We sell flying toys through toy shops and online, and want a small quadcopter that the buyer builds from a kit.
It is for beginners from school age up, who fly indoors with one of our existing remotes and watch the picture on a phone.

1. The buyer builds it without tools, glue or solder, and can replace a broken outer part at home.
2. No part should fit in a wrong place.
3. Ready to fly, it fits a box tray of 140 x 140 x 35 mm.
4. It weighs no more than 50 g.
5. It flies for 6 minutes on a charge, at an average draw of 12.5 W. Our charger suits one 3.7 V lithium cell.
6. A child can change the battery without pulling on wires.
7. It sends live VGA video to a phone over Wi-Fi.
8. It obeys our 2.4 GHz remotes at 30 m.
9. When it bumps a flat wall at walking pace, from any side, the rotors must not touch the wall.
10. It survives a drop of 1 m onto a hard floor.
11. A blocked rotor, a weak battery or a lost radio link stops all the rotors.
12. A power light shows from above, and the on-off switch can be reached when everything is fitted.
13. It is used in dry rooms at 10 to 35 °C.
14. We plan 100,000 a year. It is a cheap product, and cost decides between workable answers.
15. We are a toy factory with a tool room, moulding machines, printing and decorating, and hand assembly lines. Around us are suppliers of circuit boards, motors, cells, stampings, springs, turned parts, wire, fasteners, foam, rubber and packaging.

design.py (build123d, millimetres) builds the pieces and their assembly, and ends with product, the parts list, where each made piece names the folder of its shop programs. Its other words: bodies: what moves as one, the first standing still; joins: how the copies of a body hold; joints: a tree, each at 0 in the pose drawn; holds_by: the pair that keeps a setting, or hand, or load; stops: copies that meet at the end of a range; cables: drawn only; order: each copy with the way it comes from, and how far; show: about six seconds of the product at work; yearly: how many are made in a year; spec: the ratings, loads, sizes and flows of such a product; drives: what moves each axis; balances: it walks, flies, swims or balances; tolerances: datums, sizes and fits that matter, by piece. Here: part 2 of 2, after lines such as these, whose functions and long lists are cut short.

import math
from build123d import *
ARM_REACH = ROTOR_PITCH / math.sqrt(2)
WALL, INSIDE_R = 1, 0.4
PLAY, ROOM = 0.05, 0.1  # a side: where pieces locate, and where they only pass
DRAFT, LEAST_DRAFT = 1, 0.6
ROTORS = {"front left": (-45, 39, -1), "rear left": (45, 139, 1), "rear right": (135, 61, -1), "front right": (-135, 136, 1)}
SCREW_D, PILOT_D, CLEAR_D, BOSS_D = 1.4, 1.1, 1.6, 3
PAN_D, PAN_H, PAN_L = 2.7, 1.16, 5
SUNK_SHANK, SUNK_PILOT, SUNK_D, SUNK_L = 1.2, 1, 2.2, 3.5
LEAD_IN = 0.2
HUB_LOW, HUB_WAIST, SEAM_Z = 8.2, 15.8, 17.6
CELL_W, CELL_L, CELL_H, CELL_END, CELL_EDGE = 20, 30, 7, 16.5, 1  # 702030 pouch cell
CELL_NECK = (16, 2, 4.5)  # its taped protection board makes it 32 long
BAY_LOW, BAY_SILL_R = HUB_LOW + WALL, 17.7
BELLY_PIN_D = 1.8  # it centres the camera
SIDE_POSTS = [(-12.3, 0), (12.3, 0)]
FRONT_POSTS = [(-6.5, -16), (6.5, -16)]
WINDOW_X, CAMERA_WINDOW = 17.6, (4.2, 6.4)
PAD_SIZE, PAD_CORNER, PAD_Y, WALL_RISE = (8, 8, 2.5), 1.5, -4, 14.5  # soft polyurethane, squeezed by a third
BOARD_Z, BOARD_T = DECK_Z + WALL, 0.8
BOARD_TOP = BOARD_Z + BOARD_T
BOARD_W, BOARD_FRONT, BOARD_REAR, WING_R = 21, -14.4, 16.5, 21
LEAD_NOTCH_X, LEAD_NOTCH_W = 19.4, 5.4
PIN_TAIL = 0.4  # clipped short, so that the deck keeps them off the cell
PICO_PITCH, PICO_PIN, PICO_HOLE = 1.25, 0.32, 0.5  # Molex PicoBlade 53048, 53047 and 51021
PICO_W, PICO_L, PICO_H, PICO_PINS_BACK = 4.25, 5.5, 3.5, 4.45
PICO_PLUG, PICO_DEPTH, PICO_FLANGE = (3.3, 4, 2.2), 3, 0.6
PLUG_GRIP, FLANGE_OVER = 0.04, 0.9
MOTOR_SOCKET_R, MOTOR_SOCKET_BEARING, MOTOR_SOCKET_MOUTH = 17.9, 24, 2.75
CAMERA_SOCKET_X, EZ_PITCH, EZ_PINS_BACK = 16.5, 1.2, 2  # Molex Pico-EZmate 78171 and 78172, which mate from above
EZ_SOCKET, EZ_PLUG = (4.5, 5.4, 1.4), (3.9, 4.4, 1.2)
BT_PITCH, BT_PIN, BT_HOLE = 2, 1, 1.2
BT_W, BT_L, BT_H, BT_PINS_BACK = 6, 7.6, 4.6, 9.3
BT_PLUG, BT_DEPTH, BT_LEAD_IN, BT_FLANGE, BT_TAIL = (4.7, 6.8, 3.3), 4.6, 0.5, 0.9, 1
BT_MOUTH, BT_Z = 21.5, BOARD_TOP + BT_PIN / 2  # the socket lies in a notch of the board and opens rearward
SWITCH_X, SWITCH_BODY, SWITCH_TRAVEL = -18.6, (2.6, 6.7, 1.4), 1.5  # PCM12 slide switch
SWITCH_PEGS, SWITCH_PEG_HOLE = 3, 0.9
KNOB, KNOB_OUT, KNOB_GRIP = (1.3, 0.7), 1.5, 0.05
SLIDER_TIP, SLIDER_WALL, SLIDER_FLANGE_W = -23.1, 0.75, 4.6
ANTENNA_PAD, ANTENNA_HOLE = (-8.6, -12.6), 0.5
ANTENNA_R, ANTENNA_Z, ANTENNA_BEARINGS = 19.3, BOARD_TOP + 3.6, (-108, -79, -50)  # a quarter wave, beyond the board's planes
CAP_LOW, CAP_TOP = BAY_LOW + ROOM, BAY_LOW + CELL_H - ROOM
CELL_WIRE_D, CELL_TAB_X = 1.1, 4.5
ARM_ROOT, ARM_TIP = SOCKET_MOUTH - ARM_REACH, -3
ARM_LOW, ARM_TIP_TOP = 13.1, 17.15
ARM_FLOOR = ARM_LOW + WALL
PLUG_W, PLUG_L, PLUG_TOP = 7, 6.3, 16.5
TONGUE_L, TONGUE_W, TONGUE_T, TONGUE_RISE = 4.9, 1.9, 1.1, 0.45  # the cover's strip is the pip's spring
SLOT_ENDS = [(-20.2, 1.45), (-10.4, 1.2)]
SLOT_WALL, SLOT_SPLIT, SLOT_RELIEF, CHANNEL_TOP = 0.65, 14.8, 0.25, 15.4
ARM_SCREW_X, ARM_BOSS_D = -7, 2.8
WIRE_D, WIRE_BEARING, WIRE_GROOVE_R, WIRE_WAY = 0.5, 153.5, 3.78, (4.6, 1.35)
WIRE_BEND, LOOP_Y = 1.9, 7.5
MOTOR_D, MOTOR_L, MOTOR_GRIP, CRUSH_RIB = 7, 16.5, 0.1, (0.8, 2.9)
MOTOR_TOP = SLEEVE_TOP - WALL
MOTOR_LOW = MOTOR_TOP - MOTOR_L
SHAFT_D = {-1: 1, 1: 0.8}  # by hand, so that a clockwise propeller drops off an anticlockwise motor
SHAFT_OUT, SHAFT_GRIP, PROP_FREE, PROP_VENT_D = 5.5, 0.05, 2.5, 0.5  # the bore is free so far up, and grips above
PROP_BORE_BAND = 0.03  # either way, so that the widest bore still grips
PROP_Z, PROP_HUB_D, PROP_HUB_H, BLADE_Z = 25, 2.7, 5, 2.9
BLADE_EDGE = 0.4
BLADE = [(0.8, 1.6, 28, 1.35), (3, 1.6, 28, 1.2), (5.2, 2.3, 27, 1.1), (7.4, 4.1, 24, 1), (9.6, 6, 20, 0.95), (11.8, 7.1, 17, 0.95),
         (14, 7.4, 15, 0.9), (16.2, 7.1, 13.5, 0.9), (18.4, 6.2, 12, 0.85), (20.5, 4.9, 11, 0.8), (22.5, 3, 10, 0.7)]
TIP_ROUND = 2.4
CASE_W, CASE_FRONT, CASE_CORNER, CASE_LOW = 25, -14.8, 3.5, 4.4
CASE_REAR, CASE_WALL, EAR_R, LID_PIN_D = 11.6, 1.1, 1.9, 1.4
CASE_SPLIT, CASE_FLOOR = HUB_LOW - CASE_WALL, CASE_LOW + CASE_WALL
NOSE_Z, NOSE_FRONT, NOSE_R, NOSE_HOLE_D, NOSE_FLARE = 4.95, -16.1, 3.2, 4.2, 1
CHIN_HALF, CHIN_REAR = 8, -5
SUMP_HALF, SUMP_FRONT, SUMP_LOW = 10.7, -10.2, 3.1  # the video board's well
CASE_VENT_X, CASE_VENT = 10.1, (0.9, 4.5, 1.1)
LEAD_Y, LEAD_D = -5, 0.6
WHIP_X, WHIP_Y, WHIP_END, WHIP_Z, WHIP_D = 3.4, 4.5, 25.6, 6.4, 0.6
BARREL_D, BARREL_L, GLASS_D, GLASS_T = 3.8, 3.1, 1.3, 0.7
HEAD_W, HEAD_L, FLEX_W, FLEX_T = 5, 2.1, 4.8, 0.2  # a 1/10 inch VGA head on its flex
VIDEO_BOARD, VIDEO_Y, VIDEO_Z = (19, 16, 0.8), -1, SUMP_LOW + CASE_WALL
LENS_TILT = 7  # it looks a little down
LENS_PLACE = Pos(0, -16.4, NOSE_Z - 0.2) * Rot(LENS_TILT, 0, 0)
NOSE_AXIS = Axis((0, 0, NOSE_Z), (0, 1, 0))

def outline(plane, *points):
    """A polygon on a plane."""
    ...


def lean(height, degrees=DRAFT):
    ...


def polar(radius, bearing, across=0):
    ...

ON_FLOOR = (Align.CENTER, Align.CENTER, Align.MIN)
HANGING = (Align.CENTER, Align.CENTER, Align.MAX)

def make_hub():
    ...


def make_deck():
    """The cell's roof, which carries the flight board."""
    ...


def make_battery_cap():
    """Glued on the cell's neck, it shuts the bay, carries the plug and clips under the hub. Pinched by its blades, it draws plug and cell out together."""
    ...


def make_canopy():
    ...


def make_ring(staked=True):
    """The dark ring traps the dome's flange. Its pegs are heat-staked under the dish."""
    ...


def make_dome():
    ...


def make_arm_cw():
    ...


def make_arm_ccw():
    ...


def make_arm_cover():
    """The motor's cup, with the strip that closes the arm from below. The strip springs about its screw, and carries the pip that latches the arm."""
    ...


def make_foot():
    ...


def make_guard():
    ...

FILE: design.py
# ================================================================ propeller and motor
def blade_section(radius, chord, pitch, thick, hand):
    """A flat-bottomed section; the leading edge is the high one."""
    y, rise, edge = chord / 2, hand * lean(chord / 2, pitch), BLADE_EDGE / 2
    under = edge + max(thick - 0.9, 0.04) / 2
    with BuildSketch(Plane.YZ.offset(radius)) as section:
        with BuildLine():
            ThreePointArc((-y, BLADE_Z - rise + edge), (0, BLADE_Z + thick - under), (y, BLADE_Z + rise + edge))
            Line((y, BLADE_Z + rise + edge), (y, BLADE_Z + rise - edge))
            ThreePointArc((y, BLADE_Z + rise - edge), (0, BLADE_Z - under), (-y, BLADE_Z - rise - edge))
            Line((-y, BLADE_Z - rise - edge), (-y, BLADE_Z - rise + edge))
        make_face()
    return section.sketch


def propeller(hand):
    tip, hub_r, shaft_r = BLADE[-1][0], PROP_HUB_D / 2, SHAFT_D[hand] / 2
    bore_r, free_r = shaft_r - SHAFT_GRIP / 2, shaft_r + PLAY
    with BuildPart() as blade:
        loft([blade_section(*row, hand) for row in BLADE])
        with BuildSketch() as corners:
            with Locations((tip - 0.8, 0)):
                Rectangle(2, 6, align=(Align.MIN, Align.CENTER))
            with Locations((tip - TIP_ROUND - 0.05, 0)):
                Circle(TIP_ROUND, mode=Mode.SUBTRACT)
        extrude(amount=PROP_HUB_H, mode=Mode.SUBTRACT)
    with BuildPart() as prop:
        with BuildSketch(Plane.XZ) as hub:
            with BuildLine():
                Polyline((0, 0), (hub_r - lean(BLADE_Z), 0), (hub_r, BLADE_Z), (hub_r - lean(PROP_HUB_H - BLADE_Z), PROP_HUB_H), (0, PROP_HUB_H), close=True)
            make_face()
            fillet(hub.vertices().group_by(Axis.Y)[-1].sort_by(Axis.X)[-1], 0.8)
        revolve(axis=Axis.Z)
        with PolarLocations(0, 2):
            add(blade.part)
        # the bore's upper end grips the motor's shaft, whose end stops on the step under the vent
        Cylinder(bore_r, MOTOR_TOP + SHAFT_OUT - PROP_Z, align=ON_FLOOR, mode=Mode.SUBTRACT)
        Cylinder(free_r, PROP_FREE, align=ON_FLOOR, mode=Mode.SUBTRACT)
        with Locations((0, 0, PROP_FREE)):
            Cone(free_r, bore_r, ROOM, align=ON_FLOOR, mode=Mode.SUBTRACT)
        Cylinder(PROP_VENT_D / 2, PROP_HUB_H, align=ON_FLOOR, mode=Mode.SUBTRACT)
        Cone(shaft_r + 0.2, bore_r, 0.3, align=ON_FLOOR, mode=Mode.SUBTRACT)
    return prop.part


def make_propeller_cw():
    return propeller(-1)


def make_propeller_ccw():
    return propeller(1)


def make_motor(hand=-1):
    """The fixed part of a coreless motor: can, end cap with the brushes, and the magnet on its tube with two sintered bushes."""
    r, bush = MOTOR_D / 2, SHAFT_D[hand] / 2 + 0.01
    with BuildPart() as motor:
        revolve(outline(Plane.XZ, (0, 0), (r - 0.2, 0), (r, 0.2), (r, MOTOR_L - 0.3), (r - 0.3, MOTOR_L), (1.4, MOTOR_L), (1.4, MOTOR_L + 0.5), (bush, MOTOR_L + 0.5),
                        (bush, MOTOR_L - 1), (0.7, MOTOR_L - 1), (0.7, 6), (bush, 6), (bush, 4.5), (2.5, 4.5), (2.5, MOTOR_L - 1.5), (1.4, MOTOR_L - 1.5), (1.4, MOTOR_L - 0.4),
                        (r - 0.35, MOTOR_L - 0.4), (r - 0.35, 2.6), (1, 2.6), (1, 1), (0, 1)), Axis.Z)
    return motor.part


def make_rotor(hand=-1):
    """Its moving part: shaft, commutator and the cup winding that turns between magnet and can."""
    top, shaft_r = MOTOR_L + SHAFT_OUT, SHAFT_D[hand] / 2
    with BuildPart() as rotor:
        revolve(outline(Plane.XZ, (0, 1.05), (0.8, 1.05), (0.8, 3), (3.02, 3), (3.02, MOTOR_L - 1.5), (2.62, MOTOR_L - 1.5), (2.62, 4), (shaft_r, 4),
                        (shaft_r, top - 0.15), (shaft_r - 0.15, top), (0, top)), Axis.Z)
    return rotor.part


# ================================================================ camera
def case_plan(inset=0):
    with BuildSketch(Plane.XY.offset(CASE_SPLIT)) as plan:
        with Locations((0, (CASE_FRONT + CASE_REAR) / 2)):
            RectangleRounded(CASE_W - 2 * inset, CASE_REAR - CASE_FRONT - 2 * inset, CASE_CORNER - inset)
    return plan.sketch


def on_head(back, up):
    """The (y, z) of a point of the camera's head, measured from the middle of its barrel's face."""
    return tuple((LENS_PLACE * Pos(0, back, up)).position)[1:]


def chin_section(inset=0):
    r, floor, half = NOSE_R - inset, CASE_LOW + inset + 0.1, CHIN_HALF - inset
    x, z = polar(r, -38)
    with BuildSketch(Plane.XZ) as section:
        with BuildLine():
            ThreePointArc((-x, NOSE_Z + z), (0, NOSE_Z - r), (x, NOSE_Z + z))
            for side in (-1, 1):
                TangentArc((side * x, NOSE_Z + z), (side * half, floor), tangent=(-side * z, x))
            Polyline((-half, floor), (-half, CASE_SPLIT), (half, CASE_SPLIT), (half, floor))
        make_face()
    return section.sketch


def chin(inset=0):
    """The swelling under the lens, or the room in it."""
    front, rear, draft = CASE_FRONT + inset, CHIN_REAR - inset, lean(CASE_SPLIT)
    with BuildPart() as body:
        extrude(chin_section(inset), -CASE_FRONT, dir=(0, -1, 0))
        extrude(outline(Plane.YZ, (front, CASE_SPLIT), (front + draft, 0), (rear - draft, 0), (rear, CASE_SPLIT)), CHIN_HALF + 1, both=True, mode=Mode.INTERSECT)
    return body.part


def head_well(wall=0):
    """The room for the camera's head, whose front wall leans with it, or the outside of that room."""
    (seat, low), top = on_head(BARREL_L - PLAY, -HEAD_W / 2 - PLAY), CASE_SPLIT if wall else HUB_LOW
    with BuildPart() as well:
        for z in (low - wall, top):
            half, front, rear = HEAD_W / 2 + PLAY + wall + lean(z - low), seat - wall - lean(z - low, DRAFT if wall else LENS_TILT), CHIN_REAR - 1.3 + wall + lean(z - low)
            add(outline(Plane.XY.offset(z), (-half, front), (half, front), (half, rear), (-half, rear)))
        loft()
        if wall:
            fillet([edge for edge in well.edges() if edge.center().Z < top - ROOM], wall)
    return well.part


def sump(inset=0):
    """The well for the video board, or the room in it."""
    low, rear = SUMP_LOW + inset, CASE_REAR - ROOM - inset
    with BuildPart() as well:
        with BuildSketch(Plane.XY.offset(low)):
            with Locations((0, (SUMP_FRONT + inset + rear) / 2)):
                RectangleRounded(2 * (SUMP_HALF - inset), rear - SUMP_FRONT - inset, CASE_CORNER / 2 - inset)
        extrude(amount=(CASE_SPLIT if inset else CASE_FLOOR) - low, taper=-LEAST_DRAFT)
        if not inset:
            fillet(well.faces().sort_by(Axis.Z)[0].edges(), 0.7)
    return well.part


def tray_room():
    """Inside the camera's tray."""
    with BuildPart() as room:
        extrude(case_plan(CASE_WALL), CASE_FLOOR - CASE_SPLIT, taper=DRAFT)
        fillet(room.faces().sort_by(Axis.Z)[0].edges(), INSIDE_R)
        add(chin(CASE_WALL))
        add(sump(CASE_WALL))
        add(head_well())
        with Locations(*SIDE_POSTS):
            Cylinder(PAN_D / 2 + 0.3 + WALL, CASE_SPLIT, align=ON_FLOOR, mode=Mode.SUBTRACT)
        # notches for the whip and the lead, which the lid grips there
        with Locations((CASE_W / 2, LEAD_Y, CASE_SPLIT)):
            Box(3, 3 * LEAD_D + 2 * ROOM, LEAD_D, align=HANGING)
        with Locations((CASE_W / 2, WHIP_Y, CASE_SPLIT)):
            Box(3, WALL, WHIP_D, align=HANGING)
    return room.part


def case_vents():
    with BuildPart() as vents:
        with Locations(*[(side * CASE_VENT_X, CASE_FRONT, CASE_LOW) for side in (-1, 1)]):
            Box(*CASE_VENT, align=(Align.CENTER, Align.MIN, Align.MIN))
    return vents.part


def nose_hole():
    with BuildPart() as hole:
        with BuildSketch(Plane.XZ.offset(-NOSE_FRONT)):
            with Locations((0, NOSE_Z)):
                Circle(NOSE_HOLE_D / 2)
        extrude(amount=-BARREL_L)
    return hole.part


def make_camera_tray():
    rim, wall = NOSE_R - 0.03, CASE_FRONT + ROOM
    with BuildPart() as flare:  # the nose blends into the case's front
        with BuildSketch(Plane.XY.offset(NOSE_Z)):
            with BuildLine():
                start, end = (rim - ROOM, wall - NOSE_FLARE), (rim + NOSE_FLARE + 0.4, wall)
                TangentArc(start, end, tangent=(0.3, 1))
                Polyline(end, (end[0], wall + 0.3), (0, wall + 0.3), (0, start[1]), start)
            make_face()
        revolve(axis=NOSE_AXIS)
        extrude(chin_section(PLAY), -NOSE_FRONT, dir=(0, -1, 0), mode=Mode.INTERSECT)
    with BuildPart() as tray:
        extrude(case_plan(), CASE_LOW - CASE_SPLIT, taper=DRAFT)
        fillet(tray.faces().sort_by(Axis.Z)[0].edges(), 0.7)
        add(chin())
        add(sump())
        add(head_well(WALL))
        with BuildSketch(Plane.XY.offset(NOSE_Z)) as nose:
            with BuildLine():
                Polyline((0, CASE_FRONT + 0.3), (rim, CASE_FRONT + 0.3), (rim - PLAY, NOSE_FRONT), (0, NOSE_FRONT), close=True)
            make_face()
            fillet(nose.vertices().group_by(Axis.Y)[0].sort_by(Axis.X)[-1], 0.45)
        revolve(axis=NOSE_AXIS)
        add(flare.part)
        # the wall over the nose fills the lid's notch
        with Locations((0, CASE_FRONT, CASE_SPLIT)):
            Box(HEAD_W + 2 * ROOM, CASE_WALL, CASE_WALL - ROOM, align=(Align.CENTER, Align.MIN, Align.MIN))
        # ears for the two screws, with room for their heads
        with Locations(*[(x, y, CASE_SPLIT - WALL) for x, y in SIDE_POSTS]):
            Cylinder(EAR_R, WALL, align=ON_FLOOR)
            Cylinder(PAN_D / 2 + 0.3, CASE_SPLIT, align=HANGING, mode=Mode.SUBTRACT)
            Cylinder(CLEAR_D / 2, WALL, align=ON_FLOOR, mode=Mode.SUBTRACT)
        add(tray_room(), mode=Mode.SUBTRACT)
        add(nose_hole(), mode=Mode.SUBTRACT)
        add(case_vents(), mode=Mode.SUBTRACT)
    return tray.part


def make_camera_lid():
    """Closes the tray, centres on its wall and holds the video board and the camera's head in place."""
    board_top, back = VIDEO_Z + VIDEO_BOARD[2], BARREL_L + HEAD_L + PLAY
    (top_y, top_z), (low_y, low_z) = on_head(back, HEAD_W / 2), on_head(back, 0.3)
    with BuildPart() as lid:
        extrude(case_plan(), CASE_WALL)
        with Locations(*[(x, y, CASE_SPLIT) for x, y in SIDE_POSTS]):
            Cylinder(EAR_R, CASE_WALL, align=ON_FLOOR)
            Cylinder(CLEAR_D / 2, CASE_WALL, align=ON_FLOOR, mode=Mode.SUBTRACT)
        with Locations((0, 0, CASE_SPLIT)):
            Cylinder(BELLY_PIN_D / 2 + ROOM, CASE_WALL, align=ON_FLOOR, mode=Mode.SUBTRACT)
            with Locations(*[(side * 6.5, y) for side in (-1, 1) for y in (CASE_FRONT + CASE_WALL + WALL / 2 + ROOM, CASE_REAR - CASE_WALL - WALL / 2 - 2 * ROOM)]):
                Box(4, WALL, 0.8, align=HANGING)
            with Locations((0, VIDEO_Y)), GridLocations(VIDEO_BOARD[0] - 2, VIDEO_BOARD[1] - 2, 2, 2):
                Cylinder(LID_PIN_D / 2, CASE_SPLIT - board_top - ROOM, align=HANGING)
            with Locations((0, VIDEO_Y + (VIDEO_BOARD[1] + LID_PIN_D) / 2 + ROOM)), GridLocations(VIDEO_BOARD[0] - 7, 0, 2, 1):  # these stand behind the board
                Cylinder(LID_PIN_D / 2, CASE_SPLIT - VIDEO_Z - 2 * ROOM, align=HANGING)
        # a notch for the head, and a wedge behind it
        with Locations((0, on_head(back, HEAD_W / 2 - 0.7)[0], CASE_SPLIT)):
            Box(HEAD_W + 4 * ROOM, HEAD_W, CASE_WALL, align=(Align.CENTER, Align.MAX, Align.MIN), mode=Mode.SUBTRACT)
        extrude(outline(Plane.YZ, (top_y, HUB_LOW), (top_y, top_z), (low_y, low_z), (low_y + WALL, low_z), (low_y + WALL, HUB_LOW)), HEAD_W / 2 - WALL, both=True)
    return lid.part


def make_camera_board():
    """The Wi-Fi video board of the bought camera module, with its chips, and the head's flex in its connector."""
    top, edge = VIDEO_Z + VIDEO_BOARD[2], VIDEO_Y - VIDEO_BOARD[1] / 2
    (y0, z0), (y1, z1), rise = on_head(BARREL_L + HEAD_L, -HEAD_W / 2 + ROOM), on_head(BARREL_L + HEAD_L, -HEAD_W / 2 + ROOM + FLEX_T), top + 0.4
    with BuildPart() as board:
        with BuildSketch(Plane.XY.offset(VIDEO_Z)), Locations((0, VIDEO_Y)):
            RectangleRounded(*VIDEO_BOARD[:2], 0.8)
        extrude(amount=VIDEO_BOARD[2])
        for x, y, *size in ((-3.5, 1, 7, 7, 0.9), (4.5, 0.5, 5, 4, 1.6), (0, edge + 2, 7, 3.2, 1)):  # radio and coder, memory, connector
            with Locations((x, y, top)):
                Box(*size, align=ON_FLOOR)
        extrude(outline(Plane.YZ, (y0, z0), (edge - 0.6, z0), (edge - 0.2, rise), (edge + 0.5, rise), (edge + 0.5, rise + FLEX_T), (edge - 0.2 - FLEX_T, rise + FLEX_T), (edge - 0.6 - FLEX_T, z1), (y1, z1)), FLEX_W / 2, both=True)
    return board.part


def make_camera_barrel():
    """The module's head: the lens's barrel on the square holder over the sensor. It looks along -y."""
    with BuildPart() as head:
        revolve(outline(Plane.XY, (0, GLASS_T), (GLASS_D / 2, GLASS_T), (GLASS_D / 2, 0.2), (GLASS_D / 2 + 0.3, 0), (BARREL_D / 2 - 0.15, 0), (BARREL_D / 2, 0.15), (BARREL_D / 2, BARREL_L), (0, BARREL_L)), Axis.Y)
        with Locations((0, BARREL_L)):
            Box(HEAD_W, HEAD_L, HEAD_W, align=(Align.CENTER, Align.MIN, Align.CENTER))
    return head.part


def make_camera_lens():
    r = GLASS_D / 2
    with BuildPart() as lens:
        with BuildSketch():
            with BuildLine():
                TangentArc((0, 0.1), (r, 0.25), tangent=(1, 0))
                Polyline((r, 0.25), (r, GLASS_T), (0, GLASS_T), (0, 0.1))
            make_face()
        revolve(axis=Axis.Y)
    return lens.part


# ================================================================ electrics
def motor_socket_place(bearing):
    """The mouth of the socket that serves the arm at that bearing; it opens along its own +y, toward that arm."""
    east, north = math.cos(math.radians(bearing)) > 0, math.sin(math.radians(bearing)) > 0
    spoke = MOTOR_SOCKET_BEARING if east else 180 - MOTOR_SOCKET_BEARING
    spoke, way = (spoke if north else -spoke), (1 if east == north else -1)
    return Pos(*polar(MOTOR_SOCKET_R, spoke, way * MOTOR_SOCKET_MOUTH), BOARD_TOP) * Rot(0, 0, spoke + 90 - 90 * way)


BATTERY_SOCKET_PLACE = Pos(0, BT_MOUTH, BT_Z)
CAMERA_SOCKET_PLACE = Pos(CAMERA_SOCKET_X, 0, BOARD_TOP)
SWITCH_PLACE = Pos(SWITCH_X, 0, BOARD_Z)


def board_outline():
    """A cross, with notches for the battery's socket and the camera's lead."""
    edge, half = MOTOR_SOCKET_MOUTH + ROOM, BOARD_W / 2
    with BuildSketch() as wings:
        Circle(WING_R)
        with BuildLine():
            (x0, y0), (x1, y1) = (polar(r, MOTOR_SOCKET_BEARING, edge) for r in (0, 2 * WING_R))
            Polyline((0, y0 - x0 * (y1 - y0) / (x1 - x0)), (x1, y1), (x1, -y1), (0, x0 * (y1 - y0) / (x1 - x0) - y0), (-x1, -y1), (-x1, y1), close=True)
        make_face(mode=Mode.INTERSECT)
    with BuildSketch() as plan:
        add(wings.sketch)
        with Locations((0, BOARD_FRONT)):
            Rectangle(BOARD_W, BOARD_REAR - BOARD_FRONT, align=(Align.CENTER, Align.MIN))
        fillet([v for v in plan.vertices() if abs(v.Y) > half / 2], 1)
        with Locations((0, BT_MOUTH - BT_L - ROOM - PLAY)):
            RectangleRounded(BT_W + 4 * ROOM, BT_L, 0.5, align=(Align.CENTER, Align.MIN), mode=Mode.SUBTRACT)
        with Locations((LEAD_NOTCH_X, 0)):
            RectangleRounded(LEAD_NOTCH_W, LEAD_NOTCH_W, 0.8, align=(Align.MIN, Align.CENTER), mode=Mode.SUBTRACT)
    return plan.sketch


def make_flight_board():
    def pins(place, pitch, back):
        return [tuple((place * Pos(side * pitch / 2, -back)).position)[:2] for side in (-1, 1)]

    with BuildPart() as board:
        extrude(board_outline(), BOARD_T, dir=(0, 0, 1))
        with Locations(*SIDE_POSTS):
            Hole(CLEAR_D / 2)
        with Locations(*[pin for bearing, _, _ in ROTORS.values() for pin in pins(motor_socket_place(bearing), PICO_PITCH, PICO_PINS_BACK)]):
            Hole(PICO_HOLE / 2)
        with Locations(*pins(BATTERY_SOCKET_PLACE, BT_PITCH, BT_PINS_BACK)):
            Hole(BT_HOLE / 2)
        with Locations((SWITCH_X, 0)), GridLocations(0, SWITCH_PEGS, 1, 2):
            Hole(SWITCH_PEG_HOLE / 2)
        with Locations(ANTENNA_PAD):
            Hole(ANTENNA_HOLE / 2)
    return board.part


def make_motor_socket():
    """A side-entry socket with a keyway and two solder pins; the mouth is at y = 0."""
    with BuildPart() as socket:
        Box(PICO_W, PICO_L, PICO_H, align=(Align.CENTER, Align.MAX, Align.MIN))
        with Locations((0, 0, PICO_H / 2)):
            Box(PICO_PLUG[0], PICO_DEPTH, PICO_PLUG[2], align=(Align.CENTER, Align.MAX, Align.CENTER), mode=Mode.SUBTRACT)
            Box(1, PICO_DEPTH, PICO_H / 2, align=(Align.CENTER, Align.MAX, Align.MIN), mode=Mode.SUBTRACT)
        with Locations((0, -PICO_PINS_BACK)), GridLocations(PICO_PITCH, 0, 2, 1):
            Cylinder(PICO_PIN / 2, BOARD_T + PIN_TAIL, align=HANGING)
    return socket.part


def keyed_plug(size, depth, z, lead_in, flange):
    """A plug's housing with its key and flange, as it sits in a socket whose mouth is at y = 0."""
    width, length, height = size
    with BuildPart() as housing:
        with Locations((0, -depth, z)):
            Box(width + PLUG_GRIP, length, height, align=(Align.CENTER, Align.MIN, Align.CENTER))
            chamfer(housing.faces().sort_by(Axis.Y)[0].edges(), lead_in)
            with Locations((0, lead_in + 0.3, 0)):
                Box(0.9, length - lead_in - 0.3, height / 2 + 0.25, align=(Align.CENTER, Align.MIN, Align.MIN))
            with Locations((0, length, 0)):
                Box(width + FLANGE_OVER, flange, height, align=(Align.CENTER, Align.MAX, Align.CENTER))
    return housing.part


def make_motor_plug():
    return keyed_plug(PICO_PLUG, PICO_DEPTH, PICO_H / 2, LEAD_IN, PICO_FLANGE)


def make_battery_socket():
    """Its mouth is at y = 0 and its axis at z = 0; the pins bend down into the board ahead of it."""
    with BuildPart() as pin:
        with BuildLine(Plane.YZ):
            FilletPolyline((-BT_L, 0), (-BT_PINS_BACK, 0), (-BT_PINS_BACK, BOARD_Z - PIN_TAIL - BT_Z), radius=BT_HOLE / 2)
        with BuildSketch(Plane.XZ.offset(BT_L)):
            Circle(BT_PIN / 2)
        sweep()
    with BuildPart() as socket:
        Box(BT_W, BT_L, BT_H, align=(Align.CENTER, Align.MAX, Align.CENTER))
        Box(BT_PLUG[0], BT_DEPTH, BT_PLUG[2], align=(Align.CENTER, Align.MAX, Align.CENTER), mode=Mode.SUBTRACT)
        Box(1.4, BT_DEPTH, BT_H / 2, align=(Align.CENTER, Align.MAX, Align.MIN), mode=Mode.SUBTRACT)
        with GridLocations(BT_PITCH, 0, 2, 1):
            add(pin.part)
    return socket.part


def make_battery_plug():
    with BuildPart() as plug:
        add(keyed_plug(BT_PLUG, BT_DEPTH, 0, BT_LEAD_IN, BT_FLANGE))
        with BuildSketch(Plane.XZ.offset(BT_DEPTH - BT_PLUG[1])), GridLocations(BT_PITCH, 0, 2, 1):  # its solder tails
            Circle(BT_PIN / 2)
        extrude(amount=-BT_TAIL)
    return plug.part


def make_camera_socket():
    """The plug is pressed into it from above, and its wires leave along +x."""
    with BuildPart() as socket:
        with Locations((EZ_SOCKET[0] / 2 - EZ_PINS_BACK, 0)):
            Box(*EZ_SOCKET, align=ON_FLOOR)
            with Locations((0, 0, EZ_SOCKET[2])):
                Box(*EZ_PLUG, align=HANGING, mode=Mode.SUBTRACT)
                Box(EZ_SOCKET[0], 3 * EZ_PITCH, 1, align=(Align.MIN, Align.CENTER, Align.MAX), mode=Mode.SUBTRACT)
    return socket.part


def make_camera_plug():
    with BuildPart() as plug:
        with Locations((EZ_SOCKET[0] / 2 - EZ_PINS_BACK, 0, EZ_SOCKET[2])):
            Box(EZ_PLUG[0], EZ_PLUG[1] + PLUG_GRIP, EZ_PLUG[2], align=HANGING)
        chamfer(plug.faces().sort_by(Axis.Z)[0].edges(), LEAD_IN)
    return plug.part


def make_switch():
    with BuildPart() as switch:
        Box(*SWITCH_BODY, align=HANGING)
        with GridLocations(0, SWITCH_PEGS, 1, 2):
            Cylinder(0.375, 0.5, align=ON_FLOOR)
        with Locations((-SWITCH_BODY[0] / 2, 0, -SWITCH_BODY[2] / 2)):
            Box(1.6, KNOB[0] + SWITCH_TRAVEL, KNOB[1] + 0.06, align=(Align.MIN, Align.CENTER, Align.CENTER), mode=Mode.SUBTRACT)
    return switch.part


def make_switch_knob():
    with BuildPart() as knob:
        with Locations((-SWITCH_BODY[0] / 2 - KNOB_OUT, SWITCH_TRAVEL / 2, -SWITCH_BODY[2] / 2)):
            Box(KNOB_OUT + 1.55, *KNOB, align=(Align.MIN, Align.CENTER, Align.CENTER))
    return knob.part


def make_slider():
    """It forks round the switch's short knob and reaches out through the seam; its flange keeps it inside the hub's wall. The origin is at the knob's tip."""
    back, tip, height = KNOB_OUT - 0.15, SLIDER_TIP - SWITCH_X + SWITCH_BODY[0] / 2 + KNOB_OUT, KNOB[1] + SLIDER_WALL
    with BuildPart() as slider:
        with BuildSketch(Plane.XY.offset(KNOB[1] / 2)):
            with Locations((back, 0)):
                Rectangle(SLIDER_WALL, SLIDER_FLANGE_W, align=(Align.MAX, Align.CENTER))
                Rectangle(back + SLIDER_WALL, KNOB[0] + 2 * SLIDER_WALL, align=(Align.MAX, Align.CENTER))
            with Locations((back, KNOB[0] / 2 + SLIDER_WALL)):
                RectangleRounded(back - tip, KNOB[0], 0.3, align=(Align.MAX, Align.MAX))
        extrude(amount=-height)
        with Locations((0, 0, -KNOB[1] / 2)):
            Box(KNOB_OUT, KNOB[0] - KNOB_GRIP, KNOB[1], align=(Align.MIN, Align.CENTER, Align.MIN), mode=Mode.SUBTRACT)
    return slider.part


def make_battery():
    """The pouch, and its neck with the protection board; the origin is under its shoulder."""
    with BuildPart() as cell:
        Box(CELL_W, CELL_L, CELL_H, align=(Align.CENTER, Align.MAX, Align.MIN))
        fillet(cell.edges(), CELL_EDGE)
        with Locations((0, 0, CELL_H / 2)):
            Box(*CELL_NECK, align=(Align.CENTER, Align.MIN, Align.CENTER))
    return cell.part


def make_battery_pad():
    with BuildPart() as pad:
        with BuildSketch():
            RectangleRounded(*PAD_SIZE[:2], PAD_CORNER)
        extrude(amount=PAD_SIZE[2])
    return pad.part


def make_pan_screw():
    with BuildPart() as screw:
        revolve(outline(Plane.XZ, (0, -PAN_L), (0.15, -PAN_L), (SCREW_D / 2, 1.1 - PAN_L), (SCREW_D / 2, 0), (PAN_D / 2, 0), (PAN_D / 2, 0.67), (0.95, PAN_H), (0, PAN_H)), Axis.Z)
        with Locations((0, 0, PAN_H)), PolarLocations(0, 2, 0, 180):
            Box(1.4, 0.35, 0.6, align=HANGING, mode=Mode.SUBTRACT)
    return screw.part


def make_sunk_screw():
    with BuildPart() as screw:
        revolve(outline(Plane.XZ, (0, -SUNK_L), (0.4, -SUNK_L), (SUNK_SHANK / 2, 0.4 - SUNK_L), (SUNK_SHANK / 2, (SUNK_SHANK - SUNK_D) / 2), (SUNK_D / 2, 0), (0, 0)), Axis.Z)
        with PolarLocations(0, 2, 0, 180):
            Box(1.2, 0.3, 0.45, align=HANGING, mode=Mode.SUBTRACT)
    return screw.part


# ================================================================ assembly
ARMS = [Rot(0, 0, bearing) * Pos(ARM_REACH, 0, 0) for bearing, _, _ in ROTORS.values()]
PROPS = [Pos(*polar(ARM_REACH, bearing), PROP_Z) * Rot(0, 0, blade) for bearing, blade, _ in ROTORS.values()]
MOTOR_SOCKETS = [motor_socket_place(bearing) for bearing, _, _ in ROTORS.values()]
UPSIDE_DOWN = Rot(180, 0, 0)

if __name__ == "__main__":
    cover, foot, guard = make_arm_cover(), make_foot(), make_guard()
    arm_cw, motor_cw, rotor_cw = make_arm_cw(), make_motor(-1), make_rotor(-1)
    arm_ccw, motor_ccw, rotor_ccw = make_arm_ccw(), make_motor(1), make_rotor(1)
    cw, ccw, pan_screw, sunk_screw = make_propeller_cw(), make_propeller_ccw(), make_pan_screw(), make_sunk_screw()
    motor_socket, motor_plug = make_motor_socket(), make_motor_plug()
    assembly = Compound(children=[
        Location() * make_hub(),  # Hub-1
        Location() * make_deck(),  # Deck-1
        Location() * make_canopy(),  # Canopy-1
        Location() * make_ring(),  # Ring-1
        Location() * make_dome(),  # Dome-1
        *[place * arm_cw for place in ARMS[0::2]],  # Arm CW
        *[place * arm_ccw for place in ARMS[1::2]],  # Arm CCW
        *[place * cover for place in ARMS],  # Arm cover
        *[place * foot for place in ARMS],  # Foot
        *[place * guard for place in ARMS],  # Guard
        *[place * Pos(ARM_SCREW_X, 0, ARM_LOW) * UPSIDE_DOWN * sunk_screw for place in ARMS],  # Arm screw
        *[place * Pos(0, 0, MOTOR_LOW) * motor_cw for place in ARMS[0::2]],  # Motor CW
        *[place * Pos(0, 0, MOTOR_LOW) * motor_ccw for place in ARMS[1::2]],  # Motor CCW
        *[place * Pos(0, 0, MOTOR_LOW) * rotor_cw for place in ARMS[0::2]],  # Motor rotor CW
        *[place * Pos(0, 0, MOTOR_LOW) * rotor_ccw for place in ARMS[1::2]],  # Motor rotor CCW
        PROPS[0] * cw,  # Black propeller CW-1
        PROPS[1] * ccw,  # Black propeller CCW-1
        PROPS[2] * cw,  # White propeller CW-1
        PROPS[3] * ccw,  # White propeller CCW-1
        Pos(0, 0, BOARD_Z) * make_flight_board(),  # Flight board-1
        *[place * motor_socket for place in MOTOR_SOCKETS],  # Motor socket
        *[place * motor_plug for place in MOTOR_SOCKETS],  # Motor plug
        BATTERY_SOCKET_PLACE * make_battery_socket(),  # Battery socket-1
        BATTERY_SOCKET_PLACE * make_battery_plug(),  # Battery plug-1
        CAMERA_SOCKET_PLACE * make_camera_socket(),  # Camera socket-1
        CAMERA_SOCKET_PLACE * make_camera_plug(),  # Camera plug-1
        SWITCH_PLACE * make_switch(),  # Power switch-1
        SWITCH_PLACE * make_switch_knob(),  # Power switch knob-1
        SWITCH_PLACE * Pos(-SWITCH_BODY[0] / 2 - KNOB_OUT, SWITCH_TRAVEL / 2, -SWITCH_BODY[2] / 2) * make_slider(),  # Slider-1
        Pos(0, CELL_END, BAY_LOW) * make_battery(),  # Battery-1
        Location() * make_battery_cap(),  # Battery cap-1
        Pos(0, PAD_Y, BOARD_Z - PAD_SIZE[2]) * make_battery_pad(),  # Battery pad-1
        Location() * make_camera_tray(),  # Camera tray-1
        Location() * make_camera_lid(),  # Camera lid-1
        Location() * make_camera_board(),  # Camera board-1
        LENS_PLACE * make_camera_barrel(),  # Camera barrel-1
        LENS_PLACE * make_camera_lens(),  # Camera lens-1
        *[Pos(x, y, BOARD_TOP) * pan_screw for x, y in SIDE_POSTS],  # Screw
        *[Pos(x, y, BOARD_Z) * pan_screw for x, y in FRONT_POSTS],  # Screw
        *[Pos(x, y, CASE_SPLIT - WALL) * UPSIDE_DOWN * pan_screw for x, y in SIDE_POSTS],  # Screw
    ])


# ================================================================ product
def moulded(folder, material, colour, **more):
    return {"folder": folder, "material": material, "finish": f"{colour} plastic", **more}


def bought(name, finish, material, grams, **more):
    return {"bought": name, "finish": finish, "material": material, "grams": grams, **more}


def cable(d, colour, *stations):
    return {"d": d, "finish": f"{colour} plastic", "through": [["airframe", [round(v, 2) for v in at], [round(v, 2) for v in way]] for at, way in stations]}


def motor_wire(bearing, side, colour):
    """From the motor's end cap round under it, up the cup, along one side of the arm's slot, through the plug, round a slack loop beside the bay and up to the board."""
    def on_arm(x, y, z, dx, dy, dz):
        return (*polar(ARM_REACH + x, 45, side * y), z), (*polar(dx, 45, side * dy), dz)

    def in_cup(r, z, out, up):
        return on_arm(*polar(r, WIRE_BEARING), z, *polar(out, WIRE_BEARING), up)

    radius, level, plug_z = MOTOR_SOCKET_R - side * PICO_PITCH / 2, (ARM_FLOOR + CHANNEL_TOP) / 2, BOARD_TOP + PICO_H / 2
    plug_end = MOTOR_SOCKET_MOUTH + PICO_PLUG[1] - PICO_DEPTH
    (x, y), low = polar(radius, MOTOR_SOCKET_BEARING, plug_end + WIRE_BEND), BOARD_Z - 3 * WIRE_BEND
    stations = [in_cup(0.45, MOTOR_LOW, 0, -1), in_cup(2.12, MOTOR_LOW - 1.65, 1, 0), in_cup(3.78, MOTOR_LOW + 0.1, 0, 1), in_cup(3.85, ARM_LOW - 0.15, 0, 1),
                on_arm(-5.3, 1.76, level, -1, 0, 0), on_arm(SLOT_ENDS[1][0], 2.19, level, -1, 0.07, 0), on_arm(SLOT_ENDS[0][0] + 0.3, 2.45, level, -1, 0, 0),
                on_arm(ARM_ROOT + 0.6, 1.78, level, -1, -0.6, 0), on_arm(ARM_ROOT - 1.2, 1.33, level, -1, 0, 0), on_arm(ARM_ROOT - TONGUE_L + 0.5, 1.33, level, -1, 0, 0),
                on_arm(ARM_ROOT - PLUG_L - 0.5, 1.05, level - 0.2, -1, -0.15, -0.4),
                ((x, y - 1, level - 1.3), (-0.1, -1, -0.45)), ((x, LOOP_Y, low), (0, -1, 0)), ((x, LOOP_Y - WIRE_BEND, low + WIRE_BEND), UP), ((x, LOOP_Y, low + 2 * WIRE_BEND), (0, 1, 0)),
                ((x, y - WIRE_BEND, low + 2 * WIRE_BEND), (0, 1, 0)), ((x, y, BOARD_Z), UP),
                ((*polar(radius, MOTOR_SOCKET_BEARING, plug_end), plug_z), (*polar(0, MOTOR_SOCKET_BEARING, -1), 0))]
    flip = [math.copysign(1, v) for v in (*polar(1, bearing), 1)]
    return cable(WIRE_D, colour, *[[[f * v for f, v in zip(flip, triple)] for triple in station] for station in stations])


def battery_wire(side, colour):
    """From the plug's solder tail down inside the cap to the cell's protection board."""
    x, y = side * BT_PITCH / 2, BT_MOUTH + BT_PLUG[1] - BT_DEPTH + BT_TAIL / 2
    return cable(CELL_WIRE_D, colour, ((x, y, BT_Z - BT_PIN / 2), DOWN), ((x, y - 0.1, CAP_TOP - 0.5), (0, -0.1, -1)), ((side * CELL_TAB_X, CELL_END + CELL_NECK[1], CAP_LOW + 2.2), (side * 0.7, -1, 0)))


def camera_wire(k):
    """One of the lead's three wires: out of the case, round a loop, up through the belly and the board's notch, and into the plug."""
    across, fanned, tail, z = k * (LEAD_D + PLAY), k * EZ_PITCH, CAMERA_SOCKET_X + (EZ_SOCKET[0] + EZ_PLUG[0]) / 2 - EZ_PINS_BACK, BOARD_TOP + EZ_SOCKET[2] - 0.5
    return cable(LEAD_D, "black", ((VIDEO_BOARD[0] / 2 - 3.5, LEAD_Y + across, VIDEO_Z + VIDEO_BOARD[2] + LEAD_D / 2), (1, 0, 0)), ((CASE_W / 2 - 1.5, LEAD_Y + across, CASE_SPLIT - LEAD_D / 2), (1, 0, 0)),
                 ((CASE_W / 2, LEAD_Y + across, CASE_SPLIT - LEAD_D / 2), (1, 0, 0)), ((16.8 - 0.7 * across, -4.3 + 0.7 * across, 4.7), (0.58, 0.56, -0.55)), ((18.6 - 0.9 * across, 0.7 + 0.3 * across, 6.5), (-0.17, 0.32, 0.93)),
                 ((WINDOW_X, across, ARM_LOW - 1), (0.1, 0, 1)), ((tail + 2, fanned, z - 2), UP), ((tail, fanned, z), (-1, 0, 0)))


def antenna():
    """The radio's stiff wire rises ahead of the board and curves round inside the canopy's shoulder."""
    return cable(WHIP_D, "grey", ((*ANTENNA_PAD, BOARD_TOP), UP), ((ANTENNA_PAD[0], ANTENNA_PAD[1] - 2, BOARD_TOP + 2.2), (0, -1, 0.3)),
                 *[((*polar(ANTENNA_R, bearing), ANTENNA_Z), (*polar(0, bearing, 1), 0)) for bearing in ANTENNA_BEARINGS])


def plug_path(bearing):
    """A motor plug's way, from its place outward: out of its socket, down beside the bay, and out through the arm's tunnel."""
    east, north = (math.copysign(1, v) for v in polar(1, bearing))
    (x0, y0), (x1, y1) = polar(0, MOTOR_SOCKET_BEARING, PICO_DEPTH + ROOM + PLAY), polar(2 * PLUG_L, 45)
    return [[east * x0, north * y0, 0], [0, 0, (ARM_LOW + PLUG_TOP - PICO_H) / 2 - BOARD_TOP], [0, north * PICO_PLUG[2], 0], [east * x1, north * y1, 0]]


def arm_steps(k, hand, n):
    """One arm as it comes in the kit."""
    return [{"group": f"cup {k}", "steps": [{"put": [f"Arm cover-{k}"]}, {"put": [f"Foot-{k}"], "from": DOWN, "travel": 6}]},
            {"group": f"arm {k}", "steps": [{"put": [f"Arm {hand}-{n}"]}, {"put": [f"Motor {hand}-{n}", f"Motor rotor {hand}-{n}"], "from": DOWN, "travel": 20},
                                            {"put": [f"@cup {k}"], "from": DOWN, "travel": 12}, {"put": [f"Arm screw-{k}"], "from": DOWN, "travel": 15}]}]


UP, DOWN = [0, 0, 1], [0, 0, -1]
# rotor, its arm's number, its hand, its motor's number, its propeller
DRIVES = [("front left", 1, "CW", 1, "Black propeller CW-1"), ("rear left", 2, "CCW", 1, "Black propeller CCW-1"),
          ("rear right", 3, "CW", 2, "White propeller CW-1"), ("front right", 4, "CCW", 2, "White propeller CCW-1")]
WIRE_COLOURS = {-1: ("blue", "red"), 1: ("white", "black")}  # outer and inner; plus, red or white, is in cavity 1 of every plug
MOTOR = "coreless brushed DC motor 716, 3.7 V 1.3 A 50000 rpm, {}"
CAMERA = "Wi-Fi camera module 0.3 MP, 3.7 V 0.2 A"
SWITCH = "slide switch PCM12, 6 V 0.3 A"

product = {
    "name": "DIY mini quadcopter drone kit, toy with camera",
    "yearly": 100000,
    "pieces": {
        "Hub": moulded("hub", "ABS", "black"),
        "Deck": moulded("deck", "ABS", "black"),
        "Canopy": moulded("canopy", "ABS", "white"),
        "Ring": moulded("ring", "ABS", "#2a2c33", set=True),
        "Dome": moulded("dome", "PC", "#e8102c"),
        "Arm CW": moulded("arm_cw", "PC", "black"),
        "Arm CCW": moulded("arm_ccw", "PC", "black"),
        "Arm cover": moulded("arm_cover", "ABS", "black"),
        "Foot": {"folder": "foot", "material": "TPE", "finish": "black rubber"},
        "Guard": moulded("guard", "PP", "black"),
        "Black propeller CW": moulded("propeller_cw", "PP", "black"),
        "Black propeller CCW": moulded("propeller_ccw", "PP", "black"),
        "White propeller CW": moulded("propeller_cw", "PP", "white"),
        "White propeller CCW": moulded("propeller_ccw", "PP", "white"),
        "Camera tray": moulded("camera_tray", "ABS", "black"),
        "Camera lid": moulded("camera_lid", "ABS", "black"),
        "Battery cap": moulded("battery_cap", "ABS", "black"),
        "Slider": moulded("slider", "PA6", "black"),
        "Flight board": {"folder": "flight_board", "material": "FR4", "finish": "green"},
        "Battery pad": {"folder": "battery_pad", "material": "foam", "finish": "black foam"},
        "Motor CW": bought(MOTOR.format("clockwise, 1 mm shaft"), "nickel steel", "steel", 2.3),
        "Motor rotor CW": bought(MOTOR.format("clockwise, 1 mm shaft"), "steel", "copper", 0.5),
        "Motor CCW": bought(MOTOR.format("anticlockwise, 0.8 mm shaft"), "nickel steel", "steel", 2.3),
        "Motor rotor CCW": bought(MOTOR.format("anticlockwise, 0.8 mm shaft"), "steel", "copper", 0.5),
        # the thermistor acts on the cell's own protection board, so its lead has two wires
        "Battery": bought("LiPo battery 702030, 3.7 V 0.35 Ah 25C, with protection circuit and thermistor", "aluminium", "lithium polymer", 9.5),
        "Battery socket": bought("BT2.0 socket, right-angle, 2 pins, 9 A", "white plastic", "PA6", 0.15),
        "Battery plug": bought("BT2.0 plug, 2 pins, 9 A", "white plastic", "PA6", 0.1),
        "Motor socket": bought("Molex PicoBlade socket 53048-0210, 2 pins", "white plastic", "PA6", 0.07),
        "Motor plug": bought("Molex PicoBlade plug 51021-0200, 2 pins", "white plastic", "PA6", 0.04),
        "Camera socket": bought("Molex Pico-EZmate socket 78171-0003, 3 pins", "black plastic", "PA6", 0.03),
        "Camera plug": bought("Molex Pico-EZmate plug 78172-0003, 3 pins", "black plastic", "PA6", 0.03),
        "Power switch": bought(SWITCH, "steel", "steel", 0.07),
        "Power switch knob": bought(SWITCH, "black plastic", "PA6", 0.01),
        "Camera board": bought(CAMERA, "green", "FR4", 0.8),
        "Camera barrel": bought(CAMERA, "black plastic", "PC", 0.12),
        "Camera lens": bought(CAMERA, "#1a2040 plastic", "PC", 0.001),
        "Screw": {"bought": "TAPPING 1.4x5"},
        "Arm screw": bought("countersunk self-tapping screw 1.2 x 3.5, cross recess", "blackened steel", "steel", 0.03,
                            threads=[{"male": True, "d": SUNK_SHANK, "pitch": -0.4, "from": [0, 0, (SUNK_SHANK - SUNK_D) / 2], "to": [0, 0, -SUNK_L]}]),
    },
    "tolerances": {prop.removesuffix("-1"): {"features": [{"at": [0, 0, PROP_FREE + 0.7], "size": [-PROP_BORE_BAND, PROP_BORE_BAND]}]} for *_, prop in DRIVES},
    "bodies": {"airframe": ["Hub-1"], "switch knob": ["Power switch knob-1", "Slider-1"], **{f"{name} propeller": [prop, f"Motor rotor {hand}-{n}"] for name, _, hand, n, prop in DRIVES}},
    # the slider is pushed on its knob and shut in by switch, hub and canopy, so it has no join
    "joins": [
        *[[f"Arm {hand}-{n}", "Hub-1", "press"] for _, _, hand, n, _ in DRIVES],  # on the plug's ribs, by hand
        *[[f"Arm cover-{k}", "Hub-1", "snap"] for _, k, *_ in DRIVES],
        *[[f"Motor {hand}-{n}", f"Arm {hand}-{n}", "press"] for _, _, hand, n, _ in DRIVES],
        *[[prop, f"Motor rotor {hand}-{n}", "press"] for _, _, hand, n, prop in DRIVES],
        *[[f"Foot-{k}", f"Arm cover-{k}", "snap"] for _, k, *_ in DRIVES],
        *[[f"Guard-{k}", f"Arm {hand}-{n}", "snap"] for _, k, hand, n, _ in DRIVES],  # a ramped detent that a pull undoes, and a light grip on the taper
        *[[f"Motor socket-{k}", "Flight board-1", "solder"] for _, k, *_ in DRIVES],
        *[[f"Motor plug-{k}", f"Motor socket-{k}", "press"] for _, k, *_ in DRIVES],
        *[[name, "Flight board-1", "solder"] for name in ("Battery socket-1", "Camera socket-1", "Power switch-1")],
        ["Battery plug-1", "Battery socket-1", "press"], ["Camera plug-1", "Camera socket-1", "press"],
        ["Battery pad-1", "Flight board-1", "glue"],  # the pad is self-adhesive
        ["Battery-1", "Battery cap-1", "glue"], ["Battery plug-1", "Battery cap-1", "glue"], ["Battery cap-1", "Hub-1", "snap"],  # the glue also pots the plug's solder tails
        ["Ring-1", "Canopy-1", "stake"], ["Canopy-1", "Hub-1", "snap"],
    ],
    "joints": [
        *[{"name": f"{name} rotor", "type": "hinge", "on": "airframe", "moves": f"{name} propeller", "at": [*polar(ARM_REACH, bearing), MOTOR_TOP], "axis": [0, 0, hand]} for name, (bearing, _, hand) in ROTORS.items()],
        # on as drawn; the switch's own detent keeps either end
        {"name": "power", "type": "slide", "on": "airframe", "moves": "switch knob", "at": [SWITCH_X, 0, BOARD_Z - SWITCH_BODY[2] / 2], "axis": [0, -1, 0], "range": [0, SWITCH_TRAVEL],
         "holds_by": ["Power switch knob-1", "Power switch-1"]},
    ],
    "stops": [{"joint": "power", "at": end, "between": ["Power switch knob-1", "Power switch-1"]} for end in (0, SWITCH_TRAVEL)],
    # direct drives, 0.7 mN m per ampere: a hover takes 0.7 A at 24,000 rpm, and full throttle 1.3 A at 32,000 rpm for 1.8 times the weight
    "drives": [{"joint": f"{name} rotor", "by": [f"Motor {hand}-{n}", f"Motor rotor {hand}-{n}"], "rated": 0.00055, "peak": 0.0009, "speed": 32000 * 6} for name, _, hand, n, _ in DRIVES],
    "balances": True,
    # Rails: VBAT, 3.7 V from the cell through its protection circuit and plug J1, 2.3 A in a hover and 5.5 A at full throttle;
    #   VSW, 3.7 V 0.25 A behind the power switch SW1; +3V0, 40 mA from regulator U4 for controller U1, inertial sensor U2, radio U3 and the LEDs.
    # Motors: each hangs between a resettable fuse on VBAT (F1 to F4, holds 1.5 A, trips at 3 A) and a low-side MOSFET (Q1 to Q4, 5.7 A) with a flyback diode and a suppression capacitor on the board, on two wires to its socket (J2 to J5, plus on pin 1).
    #   A two-way PicoBlade on 30 AWG wire bears 1.5 A. The controller reads each motor's current on a 30 milliohm shunt (R17 to R20) and cuts all four
    #   when one stays over 2.5 A for 0.1 s, as a blocked rotor does at 3.6 A. The motors' current does not pass the switch.
    # Camera: VSW, ground and a trigger line on three wires to J6. The inertial sensor is on the board; there are no encoders or brakes.
    # Stop: the switch takes the controller's supply, and the gates' pull-downs cut all four motors; the remote's stop key does it by radio.
    "cables": [
        *[motor_wire(bearing, side, colour) for bearing, _, hand in ROTORS.values() for side, colour in zip((-1, 1), WIRE_COLOURS[hand])],
        battery_wire(-1, "red"), battery_wire(1, "black"),
        *[camera_wire(k) for k in (-1, 0, 1)],
        # the camera's whip stands out at the side, clear of the fingers that pinch the battery's clips
        cable(WHIP_D, "black", ((WHIP_X, WHIP_Y, VIDEO_Z + VIDEO_BOARD[2] + WHIP_D / 2), (1, 0, 0)), ((CASE_W / 2 - 1.5, WHIP_Y, CASE_SPLIT - WHIP_D / 2), (1, 0, 0)),
              ((CASE_W / 2, WHIP_Y, CASE_SPLIT - WHIP_D / 2), (1, 0, 0)), ((CASE_W / 2 + 3, WHIP_Y, WHIP_Z), (1, 0, 0)), ((WHIP_END, WHIP_Y, WHIP_Z), (1, 0, 0))),
        antenna(),
    ],
    # each motor's plug is crimped on its lead and passes through the hub's socket ahead of its arm; the camera's passes through the belly before the board goes in
    "order": [
        *[step for _, k, hand, n, _ in DRIVES for step in arm_steps(k, hand, n)],
        {"group": "board", "steps": [
            {"put": ["Flight board-1"]},
            {"put": ["Power switch-1", "Power switch knob-1"], "from": DOWN, "travel": 5},
            {"put": ["Slider-1"], "from": [-1, 0, 0], "travel": 3},
            {"put": ["Battery socket-1", "Camera socket-1", *[f"Motor socket-{k}" for _, k, *_ in DRIVES]], "from": UP, "travel": 5},
            {"put": ["Battery pad-1"], "from": DOWN, "travel": 5}]},
        {"group": "camera", "steps": [
            {"put": ["Camera tray-1"]},
            {"put": ["Camera board-1", "Camera barrel-1", "Camera lens-1"], "path": [[0, *polar(BARREL_L + ROOM, LENS_TILT)], [0, 0, 10]]},
            {"put": ["Camera lid-1"], "from": UP, "travel": 5}]},
        {"group": "canopy", "steps": [{"put": ["Canopy-1"]}, {"put": ["Dome-1"], "from": UP, "travel": 10}, {"put": ["Ring-1"], "from": UP, "travel": 10}]},
        {"group": "pack", "steps": [{"put": ["Battery cap-1"]}, {"put": ["Battery plug-1"], "from": UP, "travel": 5}, {"put": ["Battery-1"], "from": [0, -1, 0], "travel": 8}]},
        {"put": ["Hub-1"]},
        {"put": ["@camera"], "from": DOWN, "travel": 5},
        {"put": ["Screw-5", "Screw-6"], "from": DOWN, "travel": 12},
        {"put": ["Deck-1"], "from": UP, "travel": 5},
        {"put": ["@board"], "from": UP, "travel": 10},
        {"put": [f"Screw-{k}" for k in (1, 2, 3, 4)], "from": UP, "travel": 12},
        {"put": ["Camera plug-1"], "from": UP, "travel": 5},
        *[{"put": [f"Motor plug-{k}"], "path": plug_path(ROTORS[name][0])} for name, k, *_ in DRIVES],
        *[{"put": [f"@arm {k}"], "from": [*polar(1, ROTORS[name][0]), 0], "travel": 12} for name, k, *_ in DRIVES],
        {"put": ["@canopy"], "from": UP, "travel": 15},
        {"put": ["@pack"], "from": [0, 1, 0], "travel": 42},
        {"put": [f"Guard-{k}" for _, k, *_ in DRIVES], "from": DOWN, "travel": 32},
        {"put": [prop for *_, prop in DRIVES], "from": UP, "travel": 8},
    ],
    "show": [
        {"move": {"power": SWITCH_TRAVEL}, "seconds": 0.4},
        {"move": {"power": 0}, "seconds": 0.4},
        {"light": True, "seconds": 0.5},
        {"move": {f"{name} rotor": 720 for name in ROTORS}, "seconds": 1.7},
        {"move": {f"{name} rotor": 3600 for name in ROTORS}, "seconds": 3, "steady": True},
    ],
    "spec": {"size": [125, 125, 32], "grams": 41, "volts": 3.7, "watts": 12.5, "run_hours": 0.1},
}
